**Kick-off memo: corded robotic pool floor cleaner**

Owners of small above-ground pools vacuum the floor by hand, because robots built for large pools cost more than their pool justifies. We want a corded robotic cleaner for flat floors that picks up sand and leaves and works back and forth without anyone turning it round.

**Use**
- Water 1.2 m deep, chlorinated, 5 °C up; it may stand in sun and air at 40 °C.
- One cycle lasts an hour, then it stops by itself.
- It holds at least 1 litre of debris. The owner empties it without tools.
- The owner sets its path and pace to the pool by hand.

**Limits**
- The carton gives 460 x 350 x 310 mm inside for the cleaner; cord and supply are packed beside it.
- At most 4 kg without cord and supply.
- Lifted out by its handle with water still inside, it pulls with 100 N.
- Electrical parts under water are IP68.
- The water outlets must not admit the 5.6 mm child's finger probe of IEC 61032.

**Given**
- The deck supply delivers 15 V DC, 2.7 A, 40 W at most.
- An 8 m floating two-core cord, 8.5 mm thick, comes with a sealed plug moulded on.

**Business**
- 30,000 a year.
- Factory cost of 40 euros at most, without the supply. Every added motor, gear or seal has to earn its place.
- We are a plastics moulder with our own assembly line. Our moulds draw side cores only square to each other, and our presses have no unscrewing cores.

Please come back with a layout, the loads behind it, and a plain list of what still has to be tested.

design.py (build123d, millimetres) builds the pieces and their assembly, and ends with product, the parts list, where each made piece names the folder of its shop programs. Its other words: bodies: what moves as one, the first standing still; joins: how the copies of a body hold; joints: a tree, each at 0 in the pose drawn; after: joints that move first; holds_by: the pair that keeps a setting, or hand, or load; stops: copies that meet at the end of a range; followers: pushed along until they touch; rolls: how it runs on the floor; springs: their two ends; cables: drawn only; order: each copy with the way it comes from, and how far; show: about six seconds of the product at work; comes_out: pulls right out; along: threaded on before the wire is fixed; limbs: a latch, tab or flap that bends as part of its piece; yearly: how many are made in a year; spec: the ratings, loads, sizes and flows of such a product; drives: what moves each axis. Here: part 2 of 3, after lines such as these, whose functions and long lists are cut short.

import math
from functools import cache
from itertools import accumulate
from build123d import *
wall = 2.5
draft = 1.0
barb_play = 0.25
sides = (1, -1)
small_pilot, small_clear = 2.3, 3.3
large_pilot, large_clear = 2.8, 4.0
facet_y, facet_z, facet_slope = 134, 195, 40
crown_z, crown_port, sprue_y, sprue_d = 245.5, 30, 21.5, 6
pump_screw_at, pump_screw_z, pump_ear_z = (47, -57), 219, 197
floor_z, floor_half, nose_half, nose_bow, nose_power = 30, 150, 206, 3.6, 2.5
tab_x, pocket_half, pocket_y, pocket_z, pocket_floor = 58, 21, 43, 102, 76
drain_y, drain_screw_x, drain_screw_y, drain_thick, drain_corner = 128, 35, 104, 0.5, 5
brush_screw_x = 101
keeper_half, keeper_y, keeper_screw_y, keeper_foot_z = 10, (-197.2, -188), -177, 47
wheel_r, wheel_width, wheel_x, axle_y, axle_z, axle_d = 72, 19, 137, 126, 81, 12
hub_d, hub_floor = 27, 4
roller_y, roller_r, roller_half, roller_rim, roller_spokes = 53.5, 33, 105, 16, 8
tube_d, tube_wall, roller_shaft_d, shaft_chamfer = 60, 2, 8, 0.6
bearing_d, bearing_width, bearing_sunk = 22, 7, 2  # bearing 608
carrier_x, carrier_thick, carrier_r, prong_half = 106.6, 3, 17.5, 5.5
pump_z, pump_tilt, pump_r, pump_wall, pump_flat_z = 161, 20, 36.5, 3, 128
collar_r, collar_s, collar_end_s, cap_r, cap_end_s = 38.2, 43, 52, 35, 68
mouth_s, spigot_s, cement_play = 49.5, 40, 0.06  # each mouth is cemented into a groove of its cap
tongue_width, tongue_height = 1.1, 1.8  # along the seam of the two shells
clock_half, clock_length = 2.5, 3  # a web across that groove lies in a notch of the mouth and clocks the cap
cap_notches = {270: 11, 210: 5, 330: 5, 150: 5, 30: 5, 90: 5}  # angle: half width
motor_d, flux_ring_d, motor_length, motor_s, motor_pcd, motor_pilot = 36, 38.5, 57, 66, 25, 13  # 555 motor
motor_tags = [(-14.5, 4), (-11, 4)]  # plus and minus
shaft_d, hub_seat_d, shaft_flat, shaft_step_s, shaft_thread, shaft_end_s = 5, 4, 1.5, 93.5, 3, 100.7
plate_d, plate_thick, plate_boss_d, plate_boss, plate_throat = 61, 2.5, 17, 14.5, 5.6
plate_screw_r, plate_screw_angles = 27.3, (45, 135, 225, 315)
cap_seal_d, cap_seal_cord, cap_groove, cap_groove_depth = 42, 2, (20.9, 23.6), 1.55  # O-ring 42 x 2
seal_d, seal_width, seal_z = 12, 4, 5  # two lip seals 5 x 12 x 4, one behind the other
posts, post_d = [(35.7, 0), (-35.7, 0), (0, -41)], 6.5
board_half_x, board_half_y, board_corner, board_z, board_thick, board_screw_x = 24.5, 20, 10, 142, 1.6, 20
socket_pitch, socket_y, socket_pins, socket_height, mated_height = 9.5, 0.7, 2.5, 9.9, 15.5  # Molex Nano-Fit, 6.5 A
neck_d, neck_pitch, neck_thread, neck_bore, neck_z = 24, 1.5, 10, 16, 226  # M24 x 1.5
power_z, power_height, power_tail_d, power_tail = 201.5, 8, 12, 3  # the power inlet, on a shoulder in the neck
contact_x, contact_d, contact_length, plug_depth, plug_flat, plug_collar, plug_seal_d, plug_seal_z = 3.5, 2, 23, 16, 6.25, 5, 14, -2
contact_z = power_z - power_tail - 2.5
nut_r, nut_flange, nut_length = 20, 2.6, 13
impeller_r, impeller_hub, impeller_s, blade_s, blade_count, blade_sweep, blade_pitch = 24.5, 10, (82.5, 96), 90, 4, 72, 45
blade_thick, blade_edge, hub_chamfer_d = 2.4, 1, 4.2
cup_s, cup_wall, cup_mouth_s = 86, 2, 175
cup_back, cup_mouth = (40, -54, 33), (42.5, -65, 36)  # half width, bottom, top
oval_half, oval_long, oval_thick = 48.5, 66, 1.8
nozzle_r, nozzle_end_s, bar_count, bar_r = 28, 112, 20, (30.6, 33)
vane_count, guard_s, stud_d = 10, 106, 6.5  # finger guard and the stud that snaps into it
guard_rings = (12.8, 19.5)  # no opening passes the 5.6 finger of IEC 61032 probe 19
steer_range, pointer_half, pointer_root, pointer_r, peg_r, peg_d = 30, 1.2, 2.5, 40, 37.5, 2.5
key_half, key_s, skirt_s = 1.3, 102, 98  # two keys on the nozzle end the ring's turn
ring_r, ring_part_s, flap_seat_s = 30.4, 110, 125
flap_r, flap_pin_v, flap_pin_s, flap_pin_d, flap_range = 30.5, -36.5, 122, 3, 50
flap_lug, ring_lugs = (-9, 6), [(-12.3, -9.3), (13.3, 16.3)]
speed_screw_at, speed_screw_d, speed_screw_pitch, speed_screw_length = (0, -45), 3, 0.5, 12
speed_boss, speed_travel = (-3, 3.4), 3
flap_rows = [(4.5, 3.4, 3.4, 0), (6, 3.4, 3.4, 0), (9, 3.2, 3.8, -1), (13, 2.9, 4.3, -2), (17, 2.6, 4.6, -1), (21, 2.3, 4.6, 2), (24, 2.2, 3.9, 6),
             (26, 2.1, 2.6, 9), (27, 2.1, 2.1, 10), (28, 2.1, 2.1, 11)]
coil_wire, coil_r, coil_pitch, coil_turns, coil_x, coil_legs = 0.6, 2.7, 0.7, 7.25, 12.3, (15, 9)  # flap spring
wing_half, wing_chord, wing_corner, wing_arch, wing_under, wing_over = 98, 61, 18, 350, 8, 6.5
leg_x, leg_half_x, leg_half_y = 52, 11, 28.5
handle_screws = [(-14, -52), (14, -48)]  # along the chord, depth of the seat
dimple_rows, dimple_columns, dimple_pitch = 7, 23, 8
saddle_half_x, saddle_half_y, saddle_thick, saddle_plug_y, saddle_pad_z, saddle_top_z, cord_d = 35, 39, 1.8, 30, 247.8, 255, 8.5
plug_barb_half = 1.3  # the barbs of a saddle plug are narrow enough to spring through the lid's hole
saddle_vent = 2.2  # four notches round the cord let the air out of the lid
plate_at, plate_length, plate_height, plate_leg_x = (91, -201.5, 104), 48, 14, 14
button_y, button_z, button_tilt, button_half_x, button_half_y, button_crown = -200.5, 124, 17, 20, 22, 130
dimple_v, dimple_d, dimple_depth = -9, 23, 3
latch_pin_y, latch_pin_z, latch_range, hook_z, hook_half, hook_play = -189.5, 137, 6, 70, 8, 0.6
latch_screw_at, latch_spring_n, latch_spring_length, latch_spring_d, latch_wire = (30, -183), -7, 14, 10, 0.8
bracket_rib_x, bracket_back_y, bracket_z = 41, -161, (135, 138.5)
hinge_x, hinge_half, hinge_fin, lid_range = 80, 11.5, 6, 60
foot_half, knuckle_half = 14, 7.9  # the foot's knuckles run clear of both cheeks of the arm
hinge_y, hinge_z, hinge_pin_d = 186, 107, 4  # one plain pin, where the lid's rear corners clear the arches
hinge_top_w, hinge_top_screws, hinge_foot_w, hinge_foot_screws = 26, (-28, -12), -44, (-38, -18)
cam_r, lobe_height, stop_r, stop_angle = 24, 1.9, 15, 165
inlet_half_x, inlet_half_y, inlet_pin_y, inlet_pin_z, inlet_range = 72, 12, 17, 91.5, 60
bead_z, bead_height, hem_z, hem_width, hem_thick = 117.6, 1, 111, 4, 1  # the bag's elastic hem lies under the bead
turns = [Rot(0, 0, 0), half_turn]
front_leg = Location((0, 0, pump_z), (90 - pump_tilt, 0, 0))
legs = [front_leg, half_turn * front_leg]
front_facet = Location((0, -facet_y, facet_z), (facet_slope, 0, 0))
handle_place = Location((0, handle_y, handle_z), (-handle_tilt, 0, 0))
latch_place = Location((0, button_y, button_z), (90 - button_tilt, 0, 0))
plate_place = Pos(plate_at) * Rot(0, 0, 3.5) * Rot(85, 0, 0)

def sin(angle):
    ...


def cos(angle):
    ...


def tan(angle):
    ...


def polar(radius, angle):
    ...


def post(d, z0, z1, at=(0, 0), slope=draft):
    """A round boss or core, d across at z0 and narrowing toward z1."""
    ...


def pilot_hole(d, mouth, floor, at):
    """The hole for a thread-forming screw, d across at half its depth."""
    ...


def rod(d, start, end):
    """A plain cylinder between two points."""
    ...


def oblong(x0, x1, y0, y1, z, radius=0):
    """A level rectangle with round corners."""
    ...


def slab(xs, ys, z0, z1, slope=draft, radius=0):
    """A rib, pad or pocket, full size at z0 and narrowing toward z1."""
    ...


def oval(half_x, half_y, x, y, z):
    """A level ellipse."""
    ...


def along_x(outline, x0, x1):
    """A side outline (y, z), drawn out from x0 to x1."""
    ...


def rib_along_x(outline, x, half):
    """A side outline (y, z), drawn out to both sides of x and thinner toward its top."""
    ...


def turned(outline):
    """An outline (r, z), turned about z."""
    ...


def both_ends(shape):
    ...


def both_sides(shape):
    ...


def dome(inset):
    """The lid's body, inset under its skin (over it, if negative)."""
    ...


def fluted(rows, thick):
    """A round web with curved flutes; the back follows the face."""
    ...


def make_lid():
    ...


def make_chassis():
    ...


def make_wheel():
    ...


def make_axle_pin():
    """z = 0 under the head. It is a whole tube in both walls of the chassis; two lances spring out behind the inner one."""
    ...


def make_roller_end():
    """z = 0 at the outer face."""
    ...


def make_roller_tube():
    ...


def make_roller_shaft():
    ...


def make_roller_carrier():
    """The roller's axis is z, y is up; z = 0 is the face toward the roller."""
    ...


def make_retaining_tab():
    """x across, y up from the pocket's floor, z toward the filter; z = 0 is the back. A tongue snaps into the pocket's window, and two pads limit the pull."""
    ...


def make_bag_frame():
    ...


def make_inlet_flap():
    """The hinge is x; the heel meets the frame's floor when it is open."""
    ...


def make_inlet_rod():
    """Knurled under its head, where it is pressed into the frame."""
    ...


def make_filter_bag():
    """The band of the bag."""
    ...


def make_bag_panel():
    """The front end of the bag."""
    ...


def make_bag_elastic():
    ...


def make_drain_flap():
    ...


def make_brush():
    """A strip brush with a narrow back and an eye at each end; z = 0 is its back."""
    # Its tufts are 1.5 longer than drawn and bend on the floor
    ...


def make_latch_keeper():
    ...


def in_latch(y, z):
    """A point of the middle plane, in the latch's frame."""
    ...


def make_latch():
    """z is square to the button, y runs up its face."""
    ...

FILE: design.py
def make_latch_bracket():
    """Holds the latch's pin and spring, and stops it both ways; its rear corners bear on two ribs of the lid."""
    x, y = latch_screw_at
    (low, high), back = bracket_z, latch_spring_n - latch_spring_length
    with BuildPart() as bracket:
        with BuildSketch(Plane.XY.offset(low)):
            half = [(10.8, -174), (10.8, latch_pin_y), (14, latch_pin_y), (14, y - 3.5), (x + 3.5, y - 3.5), (bracket_rib_x + 2.5, bracket_back_y - 8), (bracket_rib_x + 2.5, bracket_back_y)]
            Polygon(*half, *[(-a, b) for a, b in half[::-1]], align=None)
            with Locations([(s * x, y) for s in sides]):
                Circle(small_clear / 2, mode=Mode.SUBTRACT)
        extrude(amount=high - low)
        add(both_sides(rod(6.4, (10.8, latch_pin_y, latch_pin_z), (14, latch_pin_y, latch_pin_z))))
        add(rod(flap_pin_d - 0.05, (-15, latch_pin_y, latch_pin_z), (15, latch_pin_y, latch_pin_z)), mode=Mode.SUBTRACT)
        spine = [(dimple_v - 7, back), (dimple_v - 7, back - 2.4), (21.5, back - 3), (21.5, -3.5), (19.2, -3.5), (18.8, back)]
        add(latch_place * (along_x(spine, -7, 7) & Solid.extrude(Face(Wire.make_polygon([(-5.6, -17, 0), (5.6, -17, 0), (6.2, 22, 0), (-6.2, 22, 0)])), (0, 0, -30))))
        gusset = [(bracket_back_y, low + 0.1), (bracket_back_y - 12, low + 0.1), (-183, 106), (-181, 106)]
        add(along_x(gusset, -3, 3) & slab((-1.6, 1.6), (-190, -150), low + 0.2, 100))
        gap = (in_latch(latch_pin_y, latch_pin_z)[0] - dimple_v + 3.6) * sin(latch_range)
        tip = latch_spring_n - 5 - gap
        sag = (tip - back) * tan(button_tilt) / 2
        add(latch_place * Solid.make_loft([oval(3.7, 3.7, 0, dimple_v, back), oval(3.2, 3.6 - sag, 0, dimple_v - sag, tip)], ruled=True))
        add(latch_place * rod(2.6, (0, dimple_v, back + 0.5), (0, dimple_v - 12 * tan(button_tilt), back + 12.5)), mode=Mode.SUBTRACT)
    return bracket.part


def make_latch_spring():
    with BuildPart() as spring:
        with BuildSketch():
            Circle(latch_spring_d / 2)
            Circle(latch_spring_d / 2 - latch_wire, mode=Mode.SUBTRACT)
        extrude(amount=latch_spring_length)
    return spring.part


def make_name_plate():
    with BuildPart() as plate:
        with BuildSketch(Plane.XY.offset(-1)):
            SlotOverall(plate_length, plate_height)
        extrude(amount=1.5)
        with BuildSketch(Plane.XZ):
            for s in sides:
                Polygon(*[(s * (plate_leg_x + x), z) for x, z in ((-0.5, -1), (-0.3, -8), (0.5, -8), (1.3, -4), (1.3, -3.2 - barb_play), (0.8, -3.2 - barb_play), (0.8, -1))][::s], align=None)
        extrude(amount=2.5, both=True)
    return plate.part


def make_hinge_arm():
    """On the lid. The hinge is x, y runs rearward."""
    front, lobe = hinge_top_screws[0] - 7, stop_angle + 75.5
    with BuildPart() as arm:
        with BuildSketch(Plane.YZ) as profile:
            with BuildLine():
                Polyline(polar(5, 20), (hinge_top_screws[1] + 6.5, hinge_top_w), (front, hinge_top_w), (front, hinge_top_w - 14), (front + 4, hinge_top_w - 14), polar(cam_r, stop_angle - 5))
                RadiusArc(polar(cam_r, stop_angle - 5), polar(cam_r, lobe - 14), -cam_r)
                Polyline(polar(cam_r, lobe - 14), polar(cam_r + lobe_height, lobe - 3), polar(cam_r + lobe_height, lobe), polar(cam_r - 0.4, lobe + 4), (-5, -10), polar(5, -50))
                ThreePointArc(polar(5, -50), (5, 0), polar(5, 20))
            make_face()
        extrude(amount=hinge_half, both=True, taper=0.6)
        add(along_x([(front + 1, hinge_top_w), (front - hinge_fin, hinge_top_w), (front - hinge_fin, hinge_top_w - 3), (front + 1, hinge_top_w - 9)], -1.5, 1.5))
        add(hinge_channel(), mode=Mode.SUBTRACT)
        with BuildSketch(Plane.YZ):
            Circle(hinge_pin_d / 2 + 0.12)
            SlotArc(Edge.make_three_point_arc(*[polar(stop_r, stop_angle + a) for a in (-3, lid_range / 2, lid_range - 0.6)]), hinge_pin_d + 0.3)
        extrude(amount=hinge_half + 1, both=True, mode=Mode.SUBTRACT)
        add([post(large_clear, hinge_top_w - 4, hinge_top_w + 1, (0, u), 0) for u in hinge_top_screws], mode=Mode.SUBTRACT)
    return arm.part


def hinge_channel():
    return slab((-hinge_half + 3.5, hinge_half - 3.5), (hinge_top_screws[0] - 4.2, 20), hinge_top_w - 3, -35, -0.5)


def make_hinge_foot():
    """On the chassis: a foot, a gusset for the two pins, and two spring arms that click behind the lobes of the hinge arm."""
    top, tooth, front, back = hinge_foot_w + 3.5, -cam_r - 0.2, hinge_foot_screws[0] - 5, hinge_foot_screws[1] + 7
    with BuildPart() as foot:
        with BuildSketch(Plane.YZ):
            Polygon((front, hinge_foot_w), (back, hinge_foot_w), (back, top), (-27.2, top), (-27.2, -6), (tooth, -2.2), (tooth, -0.8), (-27.2, 1.3), (-30, 1.3), (-30.1, top), (front, top), align=None)
        extrude(amount=foot_half, both=True, taper=0.6)
        add(slab((-5, 5), (-32, -23), top, 4, -0.6), mode=Mode.SUBTRACT)
        gusset = [(1, -4), (0, 4), (-8, 5.5), polar(stop_r + 2, stop_angle - 12), (-22, 3), (front + 5, hinge_foot_w + 12), (front + 5, top - 1), (back - 1, top - 1), (back, -18)]
        add(rib_along_x(gusset, 0, 2))
        with BuildSketch(Plane.YZ):
            Circle(4.8)
            with Locations(polar(stop_r, stop_angle)):
                Circle(4.4)
        extrude(amount=knuckle_half, both=True, taper=draft)
        for u in hinge_foot_screws:
            add(post(7.6, top - 1, hinge_foot_w + 13, (0, u), 0))
            add(pilot_hole(large_pilot, hinge_foot_w - 1, hinge_foot_w + 11.5, (0, u)), mode=Mode.SUBTRACT)
        with BuildSketch(Plane.YZ):
            with Locations((0, 0), polar(stop_r, stop_angle)):
                Circle(hinge_pin_d / 2 - 0.03)
        extrude(amount=hinge_half, both=True, mode=Mode.SUBTRACT)
    return foot.part


def wing(rise):
    """The arch of the handle, rise over its seam."""
    return rod(2 * (wing_arch + rise), (0, -60, -wing_arch), (0, 60, -wing_arch)).rotate(Axis((0, 0, -wing_arch), (0, 1, 0)), 37)


def wing_plan(inset, z0, z1, slope):
    return slab((-wing_half + inset, wing_half - inset), (-wing_chord / 2 + inset, wing_chord / 2 - inset), z0, z1, slope, wing_corner - inset)


def leg_blend(inset):
    """Where a leg flares into the wing."""
    place = Pos(0, 0, -wing_arch) * Rot(0, math.degrees(math.asin(leg_x / (wing_arch - wing_under))), 0) * Pos(0, 0, wing_arch - wing_under)
    rows = [(-7.5, -1.8), (-5, -0.2), (-2.8, 1.2), (-1, 3.2), (0.8, 7)]
    half_y = leg_half_y - 2.4 - inset
    return both_sides(place * Solid.make_loft([oblong(inset - leg_half_x - more, leg_half_x + more - inset, -half_y - z / 20, half_y + z / 20, z + inset, 4.5 - inset) for z, more in rows]))


def make_handle():
    lid_skin = lambda inset: handle_place.inverse() * dome(inset)
    with BuildPart() as hollow:
        add(wing_plan(wall, 1, -30, draft))
        add(wing(wall - wing_under), mode=Mode.SUBTRACT)
        add(both_sides(slab((leg_x - leg_half_x + wall, leg_x + leg_half_x - wall), (-leg_half_y + wall, leg_half_y - wall), -6, -64, 1.5, 2.5)))
        add(leg_blend(wall))
        add(lid_skin(-wall), mode=Mode.SUBTRACT)
    with BuildPart() as handle:
        add(wing_plan(0, 1, -30, draft))
        add(wing(-wing_under), mode=Mode.SUBTRACT)
        fillet(handle.faces().filter_by(GeomType.CYLINDER).sort_by(SortBy.AREA)[-1].edges(), 4)
        add(wing(0), mode=Mode.INTERSECT)
        add(both_sides(slab((leg_x - leg_half_x, leg_x + leg_half_x), (-leg_half_y + 1.5, leg_half_y - 1.5), -7, -65, 1.2, 4.5)))
        add(leg_blend(0))
        add(lid_skin(-0.2), mode=Mode.SUBTRACT)
        add(hollow.part, mode=Mode.SUBTRACT)
        for y, z in handle_screws:
            add(both_sides(Pos(leg_x, y, z) * turned([(0, 0), (3.5, 0), (3.9, 0.5), (4, 8), (3.7, 15), (0, 15)])))
            add(both_sides(pilot_hole(large_pilot, z - 1, z + 13, (leg_x, y))), mode=Mode.SUBTRACT)
    return handle.part


def make_handle_cap():
    with BuildPart() as lip:
        add(wing_plan(wall + 0.45, -20, 10, -0.5))
        add(wing_plan(wall + 1.7, -21, 11, 0.5), mode=Mode.SUBTRACT)
        add(wing(wing_over - 1), mode=Mode.INTERSECT)
        add(wing(-2), mode=Mode.SUBTRACT)
    with BuildPart() as cap:
        add(wing_plan(0, -20, 10, 0.6))
        add(wing(wing_over), mode=Mode.INTERSECT)
        fillet(cap.faces().filter_by(GeomType.CYLINDER).sort_by(SortBy.AREA)[-1].edges(), 3.5)
        add(wing(0), mode=Mode.SUBTRACT)
        add(wing_plan(wall + 1, -22, 12, 0.5) & wing(wing_over - wall), mode=Mode.SUBTRACT)
        add(lip.part)
        step = math.degrees(dimple_pitch / wing_arch)
        with Locations([Pos(0, 0, -wing_arch) * Rot(0, step * (i - (dimple_columns - 1) / 2), 0) * Pos(0, (j - (dimple_rows - 1) / 2) * 7.5, wing_arch + wing_over - 0.6)
                        for i in range(dimple_columns) for j in range(dimple_rows)]):
            Cone(0.8, 2, 1.2, align=(Align.CENTER, Align.CENTER, Align.MIN), mode=Mode.SUBTRACT)
    return cap.part


def make_saddle():
    with BuildPart() as saddle:
        with BuildSketch(Plane.XY.offset(225)):
            Ellipse(saddle_half_x, saddle_half_y)
        extrude(amount=30)
        add(dome(-saddle_thick - 0.15), mode=Mode.INTERSECT)
        add([post(25, 242, saddle_top_z, slope=18), *both_ends(post(11, 243, saddle_pad_z, (0, saddle_plug_y)))])
        add(dome(-0.15), mode=Mode.SUBTRACT)
        add(turned([(0, 240), (10.4, 240), (6.6, saddle_top_z - 2.2), (cord_d / 2 + 0.15, saddle_top_z - 2.2), (cord_d / 2 + 0.15, 260), (0, 260)]), mode=Mode.SUBTRACT)
        add(both_ends(post(6.2, 238, 250, (0, saddle_plug_y), 0)), mode=Mode.SUBTRACT)
        add(both_ends(post(sprue_d + 2.4, 240, crown_z + 0.5, (0, sprue_y))), mode=Mode.SUBTRACT)
        add([Rot(0, 0, a) * slab((-6.4, 6.4), (-saddle_vent / 2, saddle_vent / 2), saddle_top_z - 3, saddle_top_z + 1, 0) for a in (45, 135)], mode=Mode.SUBTRACT)
    return saddle.part


def make_saddle_plug():
    """z = 0 under the head."""
    grip = saddle_pad_z - crown_z + wall + 0.7
    with BuildPart() as plug:
        with BuildSketch(Plane.XZ) as section:
            Polygon((0, 2.4), (5.5, 2.4), (5.5, 0), (2.5, 0), (2.5, -grip - 2), (1.8, -grip - 4), (0, -grip - 4), align=None)
            fillet(section.vertices().group_by(Axis.X)[-1].sort_by(Axis.Y)[-1], 1.2)
        revolve(axis=Axis.Z)
        barb = turned([(0, -grip), (3, -grip), (3, -grip - 0.6), (2.5, -grip - 2), (0, -grip - 2)])
        add(barb & slab((-4, 4), (-plug_barb_half, plug_barb_half), 0, -grip - 4, 0))
        add(slab((-1, 1), (-4, 4), -grip - 5, -0.5), mode=Mode.SUBTRACT)
    return plug.part


def pump_legs(shape, z):
    """A shape in both legs, each ending at the middle plane, and cut flat at z."""
    return both_ends((front_leg * shape) & Solid.make_box(200, 150, 150, Plane((-100, -150, z))))


def pump_tube(radius, flat_z, end=mouth_s):
    """The V of the pump's housing, or of the room in it."""
    return pump_legs(post(2 * radius, -15, end, slope=0), flat_z)


def pump_room():
    return pump_tube(pump_r - pump_wall, pump_flat_z + pump_wall, mouth_s + 1)


def under_pump_seam():
    """All that lies under the axes of the two legs."""
    # The housing is cemented from two shells, since the shop's moulds draw side cores only square to each other and the legs are 140 degrees apart
    rise = pump_z + 300 * tan(pump_tilt)
    return along_x([(-300, rise), (0, pump_z), (300, rise), (300, 0), (-300, 0)], -300, 300)


def seam_tongues(play):
    """The tongue along each side of the lower shell, from mouth to mouth; with play, its groove in the upper one."""
    x, half = pump_r - pump_wall / 2, tongue_width / 2 + play
    section = [(x + s * (half - less), v, -15) for s, less, v in ((-1, 0, 0), (1, 0, 0), (1, 0.15, tongue_height + 3 * play), (-1, 0.15, tongue_height + 3 * play))]
    tongue = Solid.extrude(Face(Wire.make_polygon(section)), (0, 0, mouth_s + 15))
    return [copy for half_length in pump_legs(tongue, pump_flat_z) for copy in both_sides(half_length)]


def make_pump_bottom():
    with BuildPart() as room:
        add(pump_room())
        add(both_sides(post(6.4, board_z, pump_flat_z, (board_screw_x, 0), -draft)), mode=Mode.SUBTRACT)
    with BuildPart() as bottom:
        add(pump_tube(pump_r, pump_flat_z))
        add(under_pump_seam(), mode=Mode.INTERSECT)
        add(room.part, mode=Mode.SUBTRACT)
        add(seam_tongues(0))
        add([leg * slab((-clock_half - 0.05, clock_half + 0.05), (-pump_r - 1, -30), mouth_s - clock_length - 0.3, mouth_s + 1, -2) for leg in legs], mode=Mode.SUBTRACT)
        add(both_sides(pilot_hole(small_pilot, board_z + 1, board_z - 8.6, (board_screw_x, 0))), mode=Mode.SUBTRACT)
    return bottom.part


def make_pump_housing():
    """The upper shell, with a neck for the cord and two ears."""
    ear_x, ear_y = pump_screw_at
    ear_s, foot = -ear_y / cos(pump_tilt), pump_z - ear_y * tan(pump_tilt) + 1.5
    with BuildPart() as housing:
        add(pump_tube(pump_r, pump_flat_z))
        add(under_pump_seam(), mode=Mode.SUBTRACT)
        add(turned([(0, 190), (neck_d / 2 + 0.5, 190), (neck_d / 2 + 0.12, neck_z - neck_thread - 1), (neck_d / 2, neck_z - neck_thread - 1), (neck_d / 2, neck_z - 1.2), (neck_d / 2 - 1.2, neck_z), (0, neck_z)]))
        outline = [(33, 8), (pump_r + 1, 8), (ear_x + 5, 40), (ear_x + 5, ear_s + 4.5), (ear_x - 5, ear_s + 4.5), (ear_x - 6.5, collar_s + 0.5), (ear_x - 8, collar_s - 1.5), (33, collar_s - 1.5)]
        ear = Solid.extrude(Face(Wire.make_polygon([(x, 0, s) for x, s in outline])), (0, 3 * cos(pump_tilt), 3 * sin(pump_tilt)))
        add(both_sides(front_leg * ear))
        add(both_sides(post(7.6, foot, pump_ear_z, pump_screw_at)))
        rib = rib_along_x([(3, pump_ear_z - 1), (3, foot - 1), (44, foot - 15.2), (44, pump_ear_z - 17)], 0, 1.1)
        add(both_sides(Pos(pump_screw_at) * Rot(0, 0, 18) * rib))
        add(pump_room() + seam_tongues(cement_play), mode=Mode.SUBTRACT)
        add(both_sides(pilot_hole(large_pilot, pump_ear_z + 1, pump_ear_z - 12, pump_screw_at)), mode=Mode.SUBTRACT)
        add(plug_well(), mode=Mode.SUBTRACT)
    return housing.part


def plug_well():
    """The keyed socket in the pump's neck, with a shoulder for the power inlet and a hole for its lead."""
    with BuildPart() as well:
        add([post(neck_bore - 0.15, power_z, neck_z + 1, slope=-0.6), post(neck_bore + 1.8, neck_z + 0.2, neck_z - 1.6, slope=30)])
        add(slab((-9, 9), (plug_flat + 0.2, 10), power_z, neck_z - 4, 0.5), mode=Mode.SUBTRACT)
        add(post(power_tail_d + 0.3, power_z, 190, slope=0.6))
    return well.part


def post_pockets():
    """A pocket in the foot of each post of the end cap, open outward."""
    # A solid foot would sink
    start = lambda at: collar_end_s + 0.6 if math.hypot(*at) < collar_r else collar_s + 2.8
    pocket = lambda at: Plane((*at, 0), x_dir=(0, 0, 1), z_dir=(*at, 0)) * slab((start(at), cup_s - 15.5), (-1.8, 1.8), 5, -0.5, 2, 1.2)
    return [pocket(at) for at in posts]


def make_end_cap():
    """In a leg's frame: a groove that takes the mouth of both shells and hoops them, a seat for the motor plate, and posts for the duct."""
    floor, motor_r, screws = motor_s - 3.2, flux_ring_d / 2 + 0.45, [polar(plate_screw_r, a) for a in plate_screw_angles]
    inner, outer = pump_r - pump_wall - cement_play, pump_r + cement_play
    with BuildPart() as groove:
        add(turned([(inner, mouth_s), (inner - 0.1, spigot_s + 0.8), (inner - 0.6, spigot_s), (outer + 0.5, spigot_s), (outer + 0.5, collar_s), (outer + 0.07, collar_s + 0.5), (outer, mouth_s)]))
        add(slab((-clock_half, clock_half), (-pump_r - 1, -30), mouth_s - clock_length, mouth_s + 1, -2), mode=Mode.SUBTRACT)
    with BuildPart() as cap:
        with BuildSketch(Plane.XZ):
            Polygon((0, spigot_s), (inner, spigot_s), (inner, collar_s), (collar_r, collar_s), (collar_r - 0.1, collar_end_s - 0.6), (collar_r - 0.7, collar_end_s), (cap_r + 0.2, collar_end_s),
                    (cap_r, cap_end_s - 0.6), (cap_r - 0.6, cap_end_s), (0, cap_end_s), align=None)
        revolve(axis=Axis.Z)
        add([post(post_d + 0.7, collar_s, cup_s, at, 0.5) for at in posts])
        add(slab((-1.3, 1.3), (-34, posts[2][1] + 2), collar_s + 1, motor_s - 2, 0.6))
        add(groove.part, mode=Mode.SUBTRACT)
        add(turned([(0, spigot_s), (32.1, spigot_s), (31.85, floor - 0.6), (31.2, floor), (motor_r + 0.04, floor), (motor_r, motor_s),
                    (plate_d / 2 + 0.08, motor_s), (plate_d / 2 + 0.12, cap_end_s - 0.4), (plate_d / 2 + 0.5, cap_end_s), (0, cap_end_s)]), mode=Mode.SUBTRACT)
        add(turned([(cap_groove[0], motor_s), (cap_groove[1], motor_s), (cap_groove[1] - 0.05, motor_s - cap_groove_depth), (cap_groove[0] + 0.05, motor_s - cap_groove_depth)]), mode=Mode.SUBTRACT)
        add([Rot(0, 0, a) * slab((r, cap_r + 0.6), (-half, half), cap_end_s + 1, s, 3) for a, half in cap_notches.items() for r, s in ((26, motor_s), (32.4, motor_s - 1.6))], mode=Mode.SUBTRACT)
        add([post(6.4, floor, motor_s - 10, at) for at in screws] + [Rot(0, 0, a) * slab((plate_screw_r + 2, 32.6), (-0.8, 0.8), floor, motor_s - 9.5) for a in plate_screw_angles])
        add([pilot_hole(small_pilot, motor_s + 1, motor_s - 8, at) for at in screws] + [pilot_hole(small_pilot, cup_s + 1, cup_s - 13, at) for at in posts] + post_pockets(), mode=Mode.SUBTRACT)
    return cap.part


def plate_holes():
    return [polar(plate_screw_r, a) for a in plate_screw_angles] + [(0, s * motor_pcd / 2) for s in sides]


def make_motor_plate():
    """Shuts the end cap and leads the motor's heat into the water; its bores centre the motor and both seals. z = 0 is the dry face."""
    floor, boss_r = seal_z + 2 * seal_width, plate_boss_d / 2
    with BuildPart() as plate:
        with BuildSketch(Plane.XZ) as section:
            Polygon((motor_pilot / 2 + 0.41, 0), (plate_d / 2 - 0.3, 0), (plate_d / 2, 0.3), (plate_d / 2, plate_thick), (boss_r, plate_thick), (boss_r, plate_boss - 1), (boss_r - 1, plate_boss),
                    (plate_throat / 2, plate_boss), (plate_throat / 2, floor), (seal_d / 2, floor), (seal_d / 2, seal_z + 0.5), (motor_pilot / 2 + 0.01, seal_z - 0.4), (motor_pilot / 2 + 0.01, 0.4), align=None)
            fillet(section.vertices().sort_by_distance((boss_r, plate_thick, 0))[0], 0.8)
        revolve(axis=Axis.Z)
        with Locations([(*at, plate_thick) for at in plate_holes()]):
            Hole(small_clear / 2, plate_thick)
    return plate.part


def make_motor_stator():
    """Can with its flux ring, magnets, bearings and brush end; z = 0 is the mounting face."""
    back = -motor_length
    with BuildPart() as stator:
        add(turned([(shaft_d / 2 + 0.03, 4.5), (motor_pilot / 2, 4.5), (motor_pilot / 2, 0), (motor_d / 2 - 1, 0), (motor_d / 2, -1), (motor_d / 2, -10), (flux_ring_d / 2, -10), (flux_ring_d / 2, -43), (motor_d / 2, -43),
                    (motor_d / 2, back), (motor_pilot / 2, back), (motor_pilot / 2, back - 3.5), (shaft_d / 2 + 0.03, back - 3.5),
                    (shaft_d / 2 + 0.03, back + 3), (17, back + 3), (17, -44), (12.6, -44), (12.6, -9), (17, -9), (17, -4.5), (shaft_d / 2 + 0.03, -4.5)]))
        add([post(3, 0, -4.5, (0, s * motor_pcd / 2), 0) for s in sides], mode=Mode.SUBTRACT)
        add([slab((x - 0.25, x + 0.25), (y - 1.4, y + 1.4), back, back - 4, 0) for x, y in motor_tags])
    return stator.part


def make_motor_rotor():
    """Armature, commutator and shaft; a cone leads the seals over the smaller seat of the impeller, with its flat and threaded end."""
    seat, step, end, back = impeller_s[0] - 0.2 - motor_s, shaft_step_s - motor_s, shaft_end_s - motor_s, -motor_length
    with BuildPart() as rotor:
        add(turned([(0, end), (shaft_thread / 2 - 0.3, end), (shaft_thread / 2, end - 0.3), (shaft_thread / 2, step), (hub_seat_d / 2, step), (hub_seat_d / 2, seat), (shaft_d / 2, seat - 1.4),
                    (shaft_d / 2, -4.6), (4, -4.6), (4, -7), (10, -7), (10, -11), (12.1, -11), (12.1, -42), (10, -42), (10, -46), (4.5, -46), (4.5, back + 3.1), (shaft_d / 2, back + 3.1), (shaft_d / 2, back - 3), (0, back - 3)]))
        add(slab((shaft_flat + 0.02, 4), (-3, 3), seat, end + 1, 0), mode=Mode.SUBTRACT)
    return rotor.part


def make_shaft_seal():
    """Its lip faces the water, +z."""
    r = seal_d / 2 + 0.02
    with BuildPart() as seal:
        add(turned([(shaft_d / 2 + 0.8, 0), (r, 0), (r, seal_width), (r - 1.1, seal_width), (r - 1.1, 1.1), (3.9, 1.1), (3.9, seal_width - 0.5), (shaft_d / 2 + 0.5, seal_width - 0.5), (shaft_d / 2, seal_width - 1.2)]))
    return seal.part


def blade():
    """One blade: a screw surface, thickest in its middle and thin at both edges."""
    sections = []
    for t in (k / 4 for k in range(-4, 5)):
        angle, half = blade_sweep / 2 * t, (blade_thick - (blade_thick - blade_edge) * t ** 2) / 2
        s = blade_s + blade_pitch * angle / 360
        sections.append(Wire.make_polygon([(*polar(r, angle), s + rise) for r, rise in ((impeller_hub / 2 - 1, -half), (impeller_r, -half), (impeller_r, half), (impeller_hub / 2 - 1, half))]))
    return Solid.make_loft(sections)


def blade_line(radius, level=None):
    """The line that winds through all the blades, where the hub is widest; or its plan, at a level."""
    half, step = blade_sweep / 2 + 3, 360 / blade_count
    spot = lambda k, angle, rise: (*polar(radius, k * step + angle), level or blade_s + blade_pitch * rise / 360)
    along = lambda k: Edge.make_spline([spot(k, half * t, half * t) for t in (-1, -0.75, -0.5, -0.25, 0, 0.25, 0.5, 0.75, 1)])
    between = lambda k: Edge.make_line(spot(k, half, half), spot(k + 1, -half, -half))
    return Wire([edge(k) for k in range(blade_count) for edge in (along, between)])


def make_impeller():
    """The flat drives it; a locknut holds it on the shaft's shoulder."""
    low, high = impeller_s
    with BuildPart() as impeller:
        radius = impeller_hub / 2
        add(Solid.make_loft([blade_line(radius - 0.3, low), blade_line(radius), blade_line(radius - 0.3, high)], ruled=True))
        add([Rot(0, 0, 360 * k / blade_count) * blade() for k in range(blade_count)])
        with BuildSketch(Plane.XY.offset(low)):
            Circle(hub_seat_d / 2 + 0.15)
            with Locations((shaft_flat + 0.17, 0)):
                Rectangle(2, 6, align=(Align.MIN, Align.CENTER), mode=Mode.SUBTRACT)
        extrude(amount=shaft_step_s - low, taper=0.55, mode=Mode.SUBTRACT)
        add([post(hub_seat_d + 1, low, low + 0.9, slope=45), post(shaft_thread + 0.1, shaft_step_s, high, slope=0), post(hub_chamfer_d, high, high - 0.8, slope=45)], mode=Mode.SUBTRACT)
    return impeller.part


def make_board():
    with BuildPart() as board:
        with BuildSketch():
            RectangleRounded(2 * board_half_x, 2 * board_half_y, board_corner)
            with Locations([(s * board_screw_x, 0) for s in sides]):
                Circle(3.2 / 2, mode=Mode.SUBTRACT)
        extrude(amount=board_thick)
    return board.part


def contact_ways(ways):
    """The chambers of the contacts, through plug and socket."""
    return [post(1.7, 0, mated_height, ((k - (ways - 1) / 2) * socket_pins, 0), 0) for k in range(ways)]


def make_socket(ways):
    """Molex Nano-Fit 105309, upright; z = 0 on the board."""
    half = (ways - 1) * socket_pins / 2 + 1.7
    with BuildPart() as socket:
        add(slab((-half, half), (-1.75, 1.75), 0, socket_height, 0))
        add(along_x([(-1.75, 6), (-2.4, 6), (-2.4, 6.4), (-1.75, 8)], -1, 1))
        add([slab((0.6 - half, half - 0.6), (-1.15, 1.15), socket_height, 3, 0), *contact_ways(ways)], mode=Mode.SUBTRACT)
    return socket.part


def make_lead_plug(ways):
    """Molex Nano-Fit 105307 with its latch, as it sits in its socket."""
    half = (ways - 1) * socket_pins / 2 + 1.7
    with BuildPart() as plug:
        add([slab((0.65 - half, half - 0.65), (-1.1, 1.1), 3.1, socket_height, 0), slab((-half, half), (-1.75, 1.75), socket_height, mated_height, 0)])
        add(along_x([(-1.75, 13), (-2.6, 13), (-2.6, 5.8), (-1.9, 5.8), (-2.6, 4.4), (-3.4, 4.4), (-3.4, 14.2), (-1.75, 14.2)], -1, 1))
        add(contact_ways(ways), mode=Mode.SUBTRACT)
    return plug.part


def make_power_inlet():
    """Its pins are moulded in and its lead is potted on; z = 0 on the shoulder in the neck."""
    r = neck_bore / 2 - 0.15
    with BuildPart() as inlet:
        add(turned([(0, -power_tail), (power_tail_d / 2 - 0.5, -power_tail), (power_tail_d / 2, 0.5 - power_tail), (power_tail_d / 2, 0), (r, 0), (r, power_height), (0, power_height)]))
        add(slab((-9, 9), (plug_flat + 0.1, 10), 0, power_height, 0), mode=Mode.SUBTRACT)
        add([Pos(s * contact_x, 0, contact_z - power_z) * make_contact_pin() for s in sides], mode=Mode.SUBTRACT)
    return inlet.part

def make_contact_pin():
    """Its collar lies in the body of the power inlet."""
    with BuildPart() as pin:
        Cylinder(contact_d / 2, contact_length, align=(Align.CENTER, Align.CENTER, Align.MIN))
        chamfer(pin.edges().filter_by(GeomType.CIRCLE), 0.3)
        add(post(contact_d + 1.5, 8, 10, slope=0))
    return pin.part


def make_cord_plug():
    """Moulded on the cord, with a key, a groove for its O-ring and a collar for the nut; z = 0 on the pump's neck."""
    depth = plug_depth
    with BuildPart() as plug:
        add(turned([(0, -depth), (neck_bore / 2 - 0.7, -depth), (neck_bore / 2 - 0.15, 1 - depth), (neck_bore / 2 - 0.05, 0), (10.3, 0), (10.3, plug_collar), (6.5, plug_collar), (5.5, 18), (0, 18)]))
        add(slab((-9, 9), (plug_flat, 10), -depth - 1, -3.8, 0), mode=Mode.SUBTRACT)
        add(turned([(r, plug_seal_z + z) for r, z in ((plug_seal_d / 2, -1.1), (9, -1.1), (9, 1.1), (plug_seal_d / 2, 1.1))]), mode=Mode.SUBTRACT)
        add(both_sides(post(contact_d, -depth - 1, 11 - depth, (contact_x, 0), 0)), mode=Mode.SUBTRACT)
    return plug.part


def make_cord_nut():
    """M24 x 1.5; z = 0 bears on the plug's collar, and the flange hands a pull on the cord to the lid."""
    # Its thread and the neck's are cut, since the moulding press has no unscrewing core
    core = (neck_d - neck_pitch) / 2
    with BuildPart() as nut:
        add(turned([(7, 0), (core - 0.02, 0), (core, -2.5), (neck_d / 2, -2.5), (neck_d / 2, 0.3 - nut_length), (neck_d / 2 + 0.3, -nut_length), (14.6, -nut_length), (14.8, 0),
                    (nut_r, 0), (nut_r - 0.05, nut_flange - 0.5), (nut_r - 0.5, nut_flange), (7, nut_flange)]))
        add([Rot(0, 0, 60 * k) * slab((13.5, nut_r - 1), (-1.2, 1.2), 0, -nut_length) for k in range(6)])
    return nut.part


def cup_body(grow):
    """The scoop of a duct, in a leg's frame."""
    ends = [(cup_back, cup_s + wall - grow * wall / cup_wall), (cup_mouth, cup_mouth_s + 2 - grow)]
    return Solid.make_loft([oval(half + grow, (top - bottom) / 2 + grow, 0, (top + bottom) / 2, s) for (half, bottom, top), s in ends], ruled=True)


def make_duct():
    """In a leg's frame: scoop, oval rim with the steering scale, nozzle, finger guards."""
    facet = front_leg.inverse() * front_facet
    layer = lambda low, high: facet * Solid.make_box(200, 220, high - low, Plane((-100, -110, low)))
    bore_r = impeller_r + 1
    with BuildPart() as rim:
        with BuildSketch(Plane.XY.offset(95)):
            with Locations((0, facet.position.Y)):
                Ellipse(oval_half, oval_long * sin(facet_slope + pump_tilt))
        extrude(amount=85)
        add(layer(0, oval_thick), mode=Mode.INTERSECT)
        ticks = [Rot(0, 0, a) * slab((-0.4, 0.4), (35.3, 40.5 if a % 10 == 0 else 39), 100, 120, 0) for a in range(-steer_range + 5, steer_range, 5)]
        add([tick & layer(oval_thick - 0.4, 3) for tick in ticks], mode=Mode.SUBTRACT)
    with BuildPart() as duct:
        add(cup_body(cup_wall))
        add(layer(0.5, 90), mode=Mode.SUBTRACT)
        add(rim.part)
        add(cup_body(0), mode=Mode.SUBTRACT)
        peg_angle = steer_range + 1.5 + math.degrees(math.asin((pointer_half + peg_d / 2) / peg_r))
        add([post(peg_d + 0.14, 112, 118, polar(peg_r, 90 + s * peg_angle), 0.8).cut(layer(-30, 0.5)) for s in sides])
        add(turned([(bore_r, cup_s - 4), (nozzle_r + 1.9, cup_s - 4), (nozzle_r + 2.1, cup_s + 1), (nozzle_r + 0.32, cup_s + 1), (nozzle_r, 107.5),
                    (nozzle_r - 0.97, 107.5), (nozzle_r - 1.04, nozzle_end_s - 0.5), (nozzle_r - 1.3, nozzle_end_s), (bore_r, nozzle_end_s)]))
        root = key_half + (skirt_s - cup_s - 1) * tan(0.6)
        add(both_sides(slab((nozzle_r - 1, ring_r), (-root, root), cup_s + 1, key_s, 0.6)))
        add([post(post_d + 3.8, cup_s + 1, cup_s - 4, at) for at in posts])
        add([Rot(0, 0, 360 * (k + 0.5) / bar_count) * slab(bar_r, (-1.1, 1.1), cup_s + 1, cap_end_s + 0.7, 0.6) for k in range(bar_count)])
        add(both_sides(Solid.make_loft([Wire.make_polygon([(7.5 + less, less - 45, s), (12 - 2 * less, less - 45, s), (7.5 + less, -40 - 2 * less, s)]) for s, less in ((cup_s + 1, 0), (cup_s - 4, 0.15))], ruled=True)))
        with BuildSketch(Plane.XZ):
            with BuildLine():
                Polyline((bore_r + 0.42, cup_s - 1), (bore_r + 0.03, nozzle_end_s + 1), (0, nozzle_end_s + 1), (0, cup_s - 4), (bore_r + 3, cup_s - 4))
                RadiusArc((bore_r + 3, cup_s - 4), (bore_r + 0.42, cup_s - 1), 3.2)  # bell mouth
            make_face()
        revolve(axis=Axis.Z, mode=Mode.SUBTRACT)
        add([Rot(0, 0, 360 * k / vane_count) * slab((4, bore_r + 0.6), (-0.8, 0.8), nozzle_end_s, guard_s) for k in range(vane_count)])
        add([turned([(r - 0.8, nozzle_end_s), (r + 0.8, nozzle_end_s), (r + 0.7, guard_s), (r - 0.7, guard_s)]) for r in (stud_d / 2 + 0.95, *guard_rings)])
        socket = turned([(0, cup_s - 5), (post_d / 2 + 0.8, cup_s - 5), (post_d / 2 + 0.2, cup_s - 3.2), (post_d / 2 + 0.15, cup_s), (small_clear / 2, cup_s), (small_clear / 2, cup_s + 4), (0, cup_s + 4)])
        add([Pos(at) * socket for at in posts], mode=Mode.SUBTRACT)
    return duct.part


def make_outlet_ring():
    """In a leg's frame: turns on the nozzle and carries the flap; its split stud snaps into the hub of the finger guard."""
    bore_r, step_s, shoulder, barb = nozzle_r + 0.48, 117.6, nozzle_end_s + 0.3, guard_s - 0.2
    with BuildPart() as ring:
        add(turned([(bore_r + 0.4, skirt_s), (ring_r - 0.2, skirt_s), (ring_r, ring_part_s), (ring_r - 0.15, nozzle_end_s + 3), (28.2, step_s), (28, flap_seat_s), (25.8, flap_seat_s), (25.6, shoulder),
                    (bore_r - 0.16, shoulder), (bore_r, skirt_s + 0.6)]))
        with BuildSketch(Plane.XY.offset(skirt_s), mode=Mode.PRIVATE) as notch:
            flank = [(r * cos(steer_range) - key_half * sin(steer_range), r * sin(steer_range) + key_half * cos(steer_range)) for r in (38, 20)]
            Polygon((40, 0), *flank, *[(x, -y) for x, y in flank[::-1]], align=None)
        add(both_sides(extrude(notch.sketch, amount=key_s + 0.4 - skirt_s, taper=0.6, mode=Mode.PRIVATE)), mode=Mode.SUBTRACT)
        add([Rot(0, 0, a) * slab((2, 26.5), (-0.8, 0.8), shoulder, shoulder + 4) for a in range(45, 360, 90)])
        add(turned([(0, shoulder + 1.8), (1.4, shoulder + 1.8), (1.5, shoulder + 4), (stud_d / 2 - 0.1, shoulder + 4), (stud_d / 2, shoulder), (stud_d / 2 - 0.1, barb - 2), (2.6, barb - 4), (0, barb - 4)]))
        add(both_sides(slab((stud_d / 2 - 0.2, 5), (-1.5, 1.5), barb, shoulder + 4.1, -1)), mode=Mode.SUBTRACT)
        add(turned([(0, barb), (stud_d / 2 + 0.7, barb), (stud_d / 2 + 0.7, barb - 0.6), (2.5, barb - 4), (0, barb - 4)]) & slab((-9, 9), (-1.5, 1.5), barb + 1, barb - 5))
        add(slab((-1.2, 1.2), (-3.4, 3.4), barb - 5, shoulder - 0.1), mode=Mode.SUBTRACT)
        with BuildSketch(Plane.XY.offset(ring_part_s)):
            Polygon((ring_lugs[0][0], flap_pin_v - 4), (-6, flap_pin_v - 8), (6, flap_pin_v - 8), (ring_lugs[1][1], flap_pin_v - 4), (ring_lugs[1][1], -20), (ring_lugs[0][0], -20), align=None)
            Circle(ring_r - 1, mode=Mode.SUBTRACT)
            with Locations((coil_x - 0.3, flap_pin_v + coil_r)):
                Circle(0.75, mode=Mode.SUBTRACT)
        extrude(amount=-wall)
        edge = flap_pin_v - speed_screw_at[1] + speed_screw_d / 2
        reach = flap_pin_s - flap_seat_s - (speed_boss[1] + speed_travel - speed_screw_length)
        add(slab((-5.5, 5.5), (flap_pin_v - 7.9, flap_pin_v - 3.5), ring_part_s, flap_pin_s - edge * sin(flap_range) - reach * cos(flap_range)))
        for x0, x1 in ring_lugs:
            with BuildSketch(Plane.YZ.offset(x0 - 1)) as lug:
                with Locations((flap_pin_v, flap_pin_s)):
                    Circle(3.7)
                Polygon((flap_pin_v - 4, ring_part_s), (flap_pin_v + 5.5, ring_part_s), (flap_pin_v + 3.7, flap_pin_s), (flap_pin_v - 3.7, flap_pin_s), align=None)
            add(extrude(lug.sketch, amount=x1 - x0 + 2, mode=Mode.PRIVATE) & slab((x0 - 0.1, x1 + 0.1), (-50, 0), ring_part_s, flap_pin_s + 5, 0.6))
        add(rod(flap_pin_d - 0.05, (-20, flap_pin_v, flap_pin_s), (20, flap_pin_v, flap_pin_s)), mode=Mode.SUBTRACT)
        with BuildSketch(Plane.XY.offset(116)) as pointer:
            Polygon((-pointer_root, 27.5), (pointer_root, 27.5), (pointer_root, ring_r), (pointer_half, peg_r), (pointer_half, pointer_r), (-pointer_half, pointer_r), (-pointer_half, peg_r), (-pointer_root, ring_r), align=None)
        extrude(pointer.sketch, amount=step_s - 116)
    return ring.part


def make_outlet_flap():
    """In a leg's frame, but with z = 0 on its seat."""
    pin_z, top, (x, v) = flap_pin_s - flap_seat_s, 2.4, speed_screw_at
    with BuildPart() as flap:
        add(turned([(26.8, 0), (28.4, 0), (28.7, -7), (flap_r - 0.15, -7), (flap_r, 0), (flap_r - 0.1, top - 0.6), (flap_r - 0.7, top), (26.8, top)]))
        add(slab((-35, 35), (-35, -16), -8, -2.5), mode=Mode.SUBTRACT)
        add(fluted(flap_rows, 1.8))
        with BuildSketch(Plane.XZ):
            with BuildLine():
                Polyline((0, 7), (0, 4.6), (3.4, 3), (3.6, 1.2), (5.6, 1.2), (5.6, 4))
                TangentArc((0, 7), (5.6, 4), tangent=(1, 0))
            make_face()
        revolve(axis=Axis.Z)
        add(flap_vent(), mode=Mode.SUBTRACT)
        add([slab((-1.5, 1.5), (flap_r - 1, pointer_r - 1), 0, -6.9), slab((-1.5, 1.5), (flap_r - 1, pointer_r - 1), 0, 0.8)])
        with BuildSketch(Plane.YZ.offset(flap_lug[0])):
            with Locations((flap_pin_v, pin_z)):
                Circle(3.5)
            Polygon((flap_pin_v - 3.5, pin_z), (flap_pin_v + 3.5, pin_z), (flap_pin_v + 3.7, 0), (flap_pin_v + 3.5, 1.5), (flap_pin_v - 3.5, 1.5), (flap_pin_v - 3.7, 0), align=None)
        extrude(amount=flap_lug[1] - flap_lug[0])
        with BuildSketch():
            Polygon((flap_lug[0], -28), (flap_lug[0], flap_pin_v - 4), (x - 3, v - 3.4), (x + 3, v - 3.4), (9.5, v - 2), (9.5, flap_pin_v - 4), (flap_lug[1], flap_pin_v - 4), (flap_lug[1], -28.5), align=None)
        extrude(amount=top - 0.2)
        add([post(6.4, 0, z, speed_screw_at) for z in speed_boss])
        add([slab((x0, x0 + 1.5), (flap_pin_v + 3, -29), 0, -2.5) for x0 in (flap_lug[0], flap_lug[1] - 1.5)])
        add([post(speed_screw_d, -5, 5, speed_screw_at, 0), rod(flap_pin_d + 0.25, (-12, flap_pin_v, pin_z), (12, flap_pin_v, pin_z))], mode=Mode.SUBTRACT)
    return flap.part


def flap_vent():
    return slab((7.5, 11), (-22, -18), -1, 6, -3)


def make_flap_spring():
    """The coil's axis is z; one leg stands in the ring, the other lies behind the flap's tail."""
    length = coil_turns * coil_pitch
    with BuildPart() as spring:
        add(turned([(coil_r - coil_wire / 2, coil_wire / 2), (coil_r + coil_wire / 2, coil_wire / 2), (coil_r + coil_wire / 2, -length - coil_wire / 2), (coil_r - coil_wire / 2, -length - coil_wire / 2)]))
        add([rod(coil_wire - 0.01, (coil_r, -coil_legs[0], 0), (coil_r, 0, 0)), rod(coil_wire - 0.01, (0, coil_r, -length), (-coil_legs[1], coil_r, -length))])
    return spring.part


def make_speed_screw():
    """Knurled screw M3; z = 0 under the head."""
    r = speed_screw_d / 2
    with BuildPart() as screw:
        add(turned([(0, -speed_screw_length), (r, -speed_screw_length), (r, 0), (3.2, 0), (3.2, 1.8), (2.4, 2.6), (0, 2.6)]))
        with PolarLocations(3.4, 12):
            Cylinder(0.5, 6, mode=Mode.SUBTRACT)
        add(slab((-4, 4), (-0.4, 0.4), 1.5, 3, 0), mode=Mode.SUBTRACT)
    return screw.part


def make_screw(d, length):
    """Pan-head screw, cross recess; z = 0 under the head."""
    r, high = 0.95 * d, 0.83 * d
    with BuildPart() as screw:
        add(turned([(0, -length), (0.1 * d, -length), (d / 2, 0.8 * d - length), (d / 2, 0), (r, 0), (r, 0.58 * high), (0.65 * r, high), (0, high)]))
        add([Rot(0, 0, a) * slab((-d / 2, d / 2), (-0.12 * d, 0.12 * d), high + 0.1, 0.46 * high, 0) for a in (0, 90)], mode=Mode.SUBTRACT)
    return screw.part


def make_motor_screw():
    with BuildPart() as screw:
        add(turned([(0, -6), (1.15, -6), (1.5, -5.65), (1.5, 0), (2.8, 0), (2.8, 1.1), (1.6, 2.4), (0, 2.4)]))
        add([Rot(0, 0, a) * slab((-1.5, 1.5), (-0.35, 0.35), 2.5, 1, 0) for a in (0, 90)], mode=Mode.SUBTRACT)
    return screw.part


def make_grooved_pin(d, length, start, end):
    """Three grooves run from start to end."""
    # The ridges beside the grooves, 0.1 high, which grip the hole, are left out
    with BuildPart() as pin:
        Cylinder(d / 2, length, align=(Align.CENTER, Align.CENTER, Align.MIN))
        chamfer(pin.edges().filter_by(GeomType.CIRCLE), d / 10)
        add([Rot(0, 0, a) * slab((0.42 * d, d), (-0.1, 0.1), start, end, 0) for a in (0, 120, 240)], mode=Mode.SUBTRACT)
    return pin.part


def make_locknut():
    """ISO 10511 M3."""
    with BuildPart() as nut:
        with BuildSketch():
            RegularPolygon(5.5 / 2, 6, major_radius=False)
        extrude(amount=2.4)
        add(post(5.2, 2.4, 4, slope=14))
        add(post(shaft_thread, 0, 4, slope=0), mode=Mode.SUBTRACT)
    return nut.part


def make_o_ring(bore, cord):
    with BuildPart() as ring:
        Torus((bore + cord) / 2, cord / 2)
    return ring.part


def make_bearing_ring(inner_d, outer_d):
    # The balls and their cage are left out
    with BuildPart() as ring:
        with BuildSketch():
            Circle(outer_d / 2)
            Circle(inner_d / 2, mode=Mode.SUBTRACT)
        extrude(amount=bearing_width)
    return ring.part


def point(place, x=0, y=0, z=0):
    """A point of a frame, in the product."""
    return list((place * Pos(x, y, z)).position)


def way(place, x=0, y=0, z=1):
    """A direction of a frame, in the product."""
    return [a - b for a, b in zip(point(place, x, y, z), point(place))]


def copies(name, first, last=None):
    return [f"{name}-{k}" for k in range(first, (last or first) + 1)]


upward, across = Rot(180, 0, 0), Plane.YZ.location
axles = [turn * Pos(wheel_x, s * axle_y, axle_z) * across for turn in turns for s in (-1, 1)]
rollers = [Pos(0, s * roller_y, roller_r) for s in (-1, 1)]
roller_ends = [roller * turn * across for roller in rollers for turn in turns]
hinges = [Pos(s * hinge_x, hinge_y, hinge_z) for s in sides]
tabs = [turn * Pos(s * tab_x, pocket_y - 3.7, pocket_floor) * Rot(90, 0, 0) for turn in turns for s in sides]
drains = [turn * Pos(0, drain_screw_y, floor_z - 0.5) for turn in turns]
sockets = [Pos(x, socket_y, board_z + board_thick) for x in (0, -socket_pitch, socket_pitch)]  # supply, front motor, rear motor
coil_place = Plane((coil_x, flap_pin_v, flap_pin_s), x_dir=(0, 1, 0), z_dir=(1, 0, 0)).location
speed_screws = [leg * Pos(*speed_screw_at, flap_seat_s + speed_boss[1] + speed_travel) for leg in legs]
speed_out, speed_in = [360 * travel / speed_screw_pitch for travel in (speed_travel - speed_screw_length - 0.5, speed_travel)]

if __name__ == "__main__":
    wheel, axle_pin, roller_end, carrier, tab = make_wheel(), make_axle_pin(), make_roller_end(), make_roller_carrier(), make_retaining_tab()
    tube, shaft, drain_flap, hinge_arm, hinge_foot = make_roller_tube(), make_roller_shaft(), make_drain_flap(), make_hinge_arm(), make_hinge_foot()
    end_cap, motor_plate, stator, rotor, seal, impeller = make_end_cap(), make_motor_plate(), make_motor_stator(), make_motor_rotor(), make_shaft_seal(), make_impeller()
    duct, ring, flap, flap_spring, speed_screw = make_duct(), make_outlet_ring(), make_outlet_flap(), make_flap_spring(), make_speed_screw()
    short_screw, duct_screw, shell_screw, pump_screw, motor_screw = make_screw(2.9, 9.5), make_screw(2.9, 13), make_screw(3.5, 13), make_screw(3.5, 32), make_motor_screw()
    flap_pin, hinge_pin = make_grooved_pin(flap_pin_d, 28, 14, 28), make_grooved_pin(hinge_pin_d, 24, 8, 16)
    contact_pin, saddle_plug, locknut, bag_panel, motor_socket, motor_plug = make_contact_pin(), make_saddle_plug(), make_locknut(), make_bag_panel(), make_socket(2), make_lead_plug(2)
    cap_seal, ring_seal, inner_race, outer_race = make_o_ring(cap_seal_d, cap_seal_cord), make_o_ring(54, 1.5), make_bearing_ring(roller_shaft_d, 12.5), make_bearing_ring(12.7, bearing_d)
    assembly = Compound(children=[
        Location() * make_chassis(),  # Chassis-1
        Location() * make_lid(),  # Lid-1
        *[axle * wheel for axle in axles],  # Wheel
        *[axle * Pos(0, 0, hub_floor + 0.3) * axle_pin for axle in axles],  # Axle pin
        *[roller * across * tube for roller in rollers],  # Roller tube
        *[roller * across * shaft for roller in rollers],  # Roller shaft
        *[end * Pos(0, 0, roller_half) * roller_end for end in roller_ends],  # Roller end
        *[end * Pos(0, 0, roller_half - bearing_sunk - bearing_width) * outer_race for end in roller_ends],  # Roller bearing outer ring
        *[end * Pos(0, 0, roller_half - bearing_sunk - bearing_width) * inner_race for end in roller_ends],  # Roller bearing inner ring
        *[end * Pos(0, 0, carrier_x) * carrier for end in roller_ends],  # Roller carrier
        Pos(0, 0, floor_z) * make_brush(),  # Sweeper brush-1
        *[drain * drain_flap for drain in drains],  # Drain flap
        *[place * tab for place in tabs],  # Retaining tab
        Location() * make_bag_frame(),  # Bag frame-1
        Location() * make_filter_bag(),  # Filter bag-1
        *[turn * bag_panel for turn in turns],  # Bag panel
        Pos(0, 0, hem_z) * make_bag_elastic(),  # Bag elastic-1
        Pos(0, inlet_pin_y, inlet_pin_z) * make_inlet_flap(),  # Inlet flap-1
        Pos(0, inlet_pin_y, inlet_pin_z) * across * make_inlet_rod(),  # Inlet flap rod-1
        Location() * make_latch_keeper(),  # Latch keeper-1
        latch_place * make_latch(),  # Latch-1
        Location() * make_latch_bracket(),  # Latch bracket-1
        latch_place * Pos(0, dimple_v, latch_spring_n - latch_spring_length) * make_latch_spring(),  # Latch spring-1
        plate_place * make_name_plate(),  # Name plate-1
        *[hinge * hinge_arm for hinge in hinges],  # Hinge arm
        *[hinge * hinge_foot for hinge in hinges],  # Hinge foot
        *[hinge * Pos(-12, u, w) * across * hinge_pin for hinge in hinges for u, w in ((0, 0), polar(stop_r, stop_angle))],  # Hinge pin
        handle_place * make_handle(),  # Handle-1
        handle_place * make_handle_cap(),  # Handle cap-1
        Location() * make_saddle(),  # Cord saddle-1
        *[Pos(0, s * saddle_plug_y, saddle_pad_z) * Rot(0, 0, 90) * saddle_plug for s in (-1, 1)],  # Saddle plug
        Location() * make_pump_housing(),  # Pump housing-1
        Location() * make_pump_bottom(),  # Pump bottom-1
        *[leg * end_cap for leg in legs],  # End cap
        *[leg * Pos(0, 0, motor_s - cap_groove_depth / 2) * cap_seal for leg in legs],  # Cap O-ring
        *[leg * Pos(0, 0, motor_s + seal_z + k * seal_width) * seal for leg in legs for k in (1, 0)],  # Shaft seal
        *[leg * Pos(0, 0, motor_s) * motor_plate for leg in legs],  # Motor plate
        *[leg * Pos(0, 0, motor_s) * stator for leg in legs],  # Motor stator
        *[leg * Pos(0, 0, motor_s) * rotor for leg in legs],  # Motor rotor
        *[leg * Pos(0, s * motor_pcd / 2, motor_s + plate_thick) * motor_screw for leg in legs for s in sides],  # Motor screw
        *[leg * impeller for leg in legs],  # Impeller
        *[leg * Pos(0, 0, impeller_s[1]) * locknut for leg in legs],  # Impeller nut
        Pos(0, 0, board_z) * make_board(),  # Control board-1
        sockets[0] * make_socket(3),  # Supply socket-1
        sockets[0] * make_lead_plug(3),  # Supply plug-1
        *[place * motor_socket for place in sockets[1:]],  # Motor socket
        *[place * motor_plug for place in sockets[1:]],  # Motor plug
        Pos(0, 0, power_z) * make_power_inlet(),  # Power inlet-1
        *[Pos(s * contact_x, 0, contact_z) * contact_pin for s in sides],  # Contact pin
        Pos(0, 0, neck_z) * make_cord_plug(),  # Cord plug-1
        Pos(0, 0, neck_z + plug_seal_z) * make_o_ring(plug_seal_d, 1.5),  # Plug O-ring-1
        Pos(0, 0, neck_z + plug_collar) * make_cord_nut(),  # Cord nut-1
        *[leg * duct for leg in legs],  # Outlet duct
        *[leg * Pos(0, 0, nozzle_end_s - 3.7) * ring_seal for leg in legs],  # Friction O-ring
        *[leg * ring for leg in legs],  # Outlet ring
        *[leg * Pos(0, 0, flap_seat_s) * flap for leg in legs],  # Outlet flap
        *[leg * coil_place * flap_spring for leg in legs],  # Flap spring
        *[place * speed_screw for place in speed_screws],  # Speed screw
        *[leg * Pos(-12, flap_pin_v, flap_pin_s) * across * flap_pin for leg in legs],  # Pivot pin
        Pos(-14, latch_pin_y, latch_pin_z) * across * flap_pin,  # Pivot pin-3
        *[leg * Pos(*polar(plate_screw_r, a), motor_s + plate_thick) * short_screw for leg in legs for a in plate_screw_angles],  # Short screw
        *[drain * Pos(s * drain_screw_x, 0) * upward * short_screw for drain in drains for s in sides],  # Short screw
        *[Pos(s * latch_screw_at[0], latch_screw_at[1], bracket_z[0]) * upward * short_screw for s in sides],  # Short screw
        Pos(0, keeper_screw_y, keeper_foot_z + 3.5) * short_screw,  # Short screw-15
        *[Pos(s * board_screw_x, 0, board_z + board_thick) * short_screw for s in sides],  # Short screw
        *[leg * Pos(*at, cup_s + wall) * duct_screw for leg in legs for at in posts],  # Long screw
        *[Pos(s * brush_screw_x, 0, floor_z - 4) * upward * duct_screw for s in sides],  # Long screw
        *[handle_place * Pos(s * leg_x, y, z - 3) * upward * shell_screw for s in sides for y, z in handle_screws],  # Shell screw
        *[hinge * Pos(0, u, hinge_top_w - 3) * upward * shell_screw for hinge in hinges for u in hinge_top_screws],  # Shell screw
        *[hinge * Pos(0, u, hinge_foot_w - wall) * upward * shell_screw for hinge in hinges for u in hinge_foot_screws],  # Shell screw
        *[Pos(s * pump_screw_at[0], pump_screw_at[1], pump_screw_z) * pump_screw for s in sides],  # Pump screw
    ])

white, blue, grey, black, red, smoke = "#f1f2ee plastic", "#1f50c0 plastic", "#b4b4b2 plastic", "#18181a plastic", "#c8321e plastic", "#58585a plastic"
mesh = "#e6e9f5 fabric"
up, down, left, right = [0, 0, 1], [0, 0, -1], [1, 0, 0], [-1, 0, 0]
ends = {1: "front", 2: "rear"}
wheels = {1: "front left wheel", 2: "rear left wheel", 3: "rear right wheel", 4: "front right wheel"}
clicks = [(f"hinge click {2 * k - (s > 0)}", k, s) for k in ends for s in sides]
motor = "DC motor 555, 12 V 28 W, 3000 rpm at 0.06 N m, ball bearings, flux ring, thermal cut-out, suppression capacitors, hard-chromed 5 mm stainless shaft with flat and M3 end"
inlet = "sealed two-pole power inlet IP68, 10 A, with gold-plated pins moulded in and a potted lead"
bearing = "ball bearing 608, acetal rings and glass balls"


def made(folder, material, finish, **more):
    return {"folder": folder, "material": material, "finish": finish, **more}


def stainless(name):
    return {"bought": name, "material": "stainless steel 316", "finish": "stainless steel"}


def put(names, source=None, travel=0, **more):
    return {"put": names if isinstance(names, list) else [names], **({"from": source, "travel": travel} if source else {}), **more}


def drive_steps(k):
    """Seals and motor on their plate, and the plate on its cap. The room between the seals is packed with grease."""
    out, back = way(legs[k - 1]), way(legs[k - 1], z=-1)
    return [{"group": f"motor {k}", "steps": [put(f"Motor plate-{k}"), put(f"Shaft seal-{2 * k - 1}", back, 20), put(f"Shaft seal-{2 * k}", back, 20), put([f"Motor stator-{k}", f"Motor rotor-{k}"], back, 45),
                                              put(copies("Motor screw", 2 * k - 1, 2 * k), out, 40)]},
            {"group": f"drive {k}", "steps": [put(f"End cap-{k}"), put(f"Cap O-ring-{k}", out, 25), put(f"@motor {k}", out, 90), put(copies("Short screw", 4 * k - 3, 4 * k), out, 45),
                                              put(f"Impeller-{k}", out, 25), put(f"Impeller nut-{k}", out, 15)]}]


def outlet_steps(k):
    out = way(legs[k - 1])
    return {"group": f"outlet {k}", "steps": [put(f"Outlet ring-{k}"), put(f"Flap spring-{k}", out, 25), put(f"Outlet flap-{k}", out, 20), put(f"Pivot pin-{k}", way(legs[k - 1], 1, 0, 0), 50), put(f"Speed screw-{k}", out, 20)]}


def roller_steps(k):
    a, b = 2 * k - 1, 2 * k
    return {"group": f"roller {k}", "steps": [put(f"Roller tube-{k}"), put(f"Roller end-{a}", left, 15), put(f"Roller end-{b}", right, 15),
                                              put([f"Roller bearing outer ring-{a}", f"Roller bearing inner ring-{a}"], left, 15), put([f"Roller bearing outer ring-{b}", f"Roller bearing inner ring-{b}"], right, 15),
                                              put(f"Roller shaft-{k}", left, 225), put(f"Roller carrier-{a}", left, 12), put(f"Roller carrier-{b}", right, 12)]}


def wire(finish, *spots):
    return {"d": 1.6, "finish": finish, "through": [["lid", list(spot)] for spot in spots]}


def plugged(finish, spots, socket, x):
    """A wire that is crimped into its plug, and the contact from there to the board's pad."""
    # Crimp terminal and header pin are drawn as one short lead
    above, top, pad = [point(socket, x, 0, z) for z in (mated_height + 3, mated_height - 1, 0)]
    return [wire(finish, *spots, above, top), wire("brass", top, pad)]


def pump_wires():
    """Two wires from the power inlet to the board, and two from the board to each motor; red goes to the same tag of both."""
    wires = []
    for s, tag, finish in zip(sides, motor_tags, ("red plastic", "black plastic")):
        wires += plugged(finish, [(-s * contact_x, 0, z) for z in (contact_z, pump_z + 20, pump_z + 6)], sockets[0], -s * socket_pins)
        for leg, socket in zip(legs, sockets[1:]):
            wires += plugged(finish, [point(leg, *tag, motor_s - motor_length - back) for back in (4, 6 + s)], socket, -s * socket_pins / 2)
    return wires


product = {
    "name": "Jet-driven robotic pool cleaner",
    "yearly": 30000,
    "pieces": {
        "Chassis": made("chassis", "ASA", white),
        "Lid": made("lid", "ASA", white),
        "Wheel": made("wheel", "PP", blue),
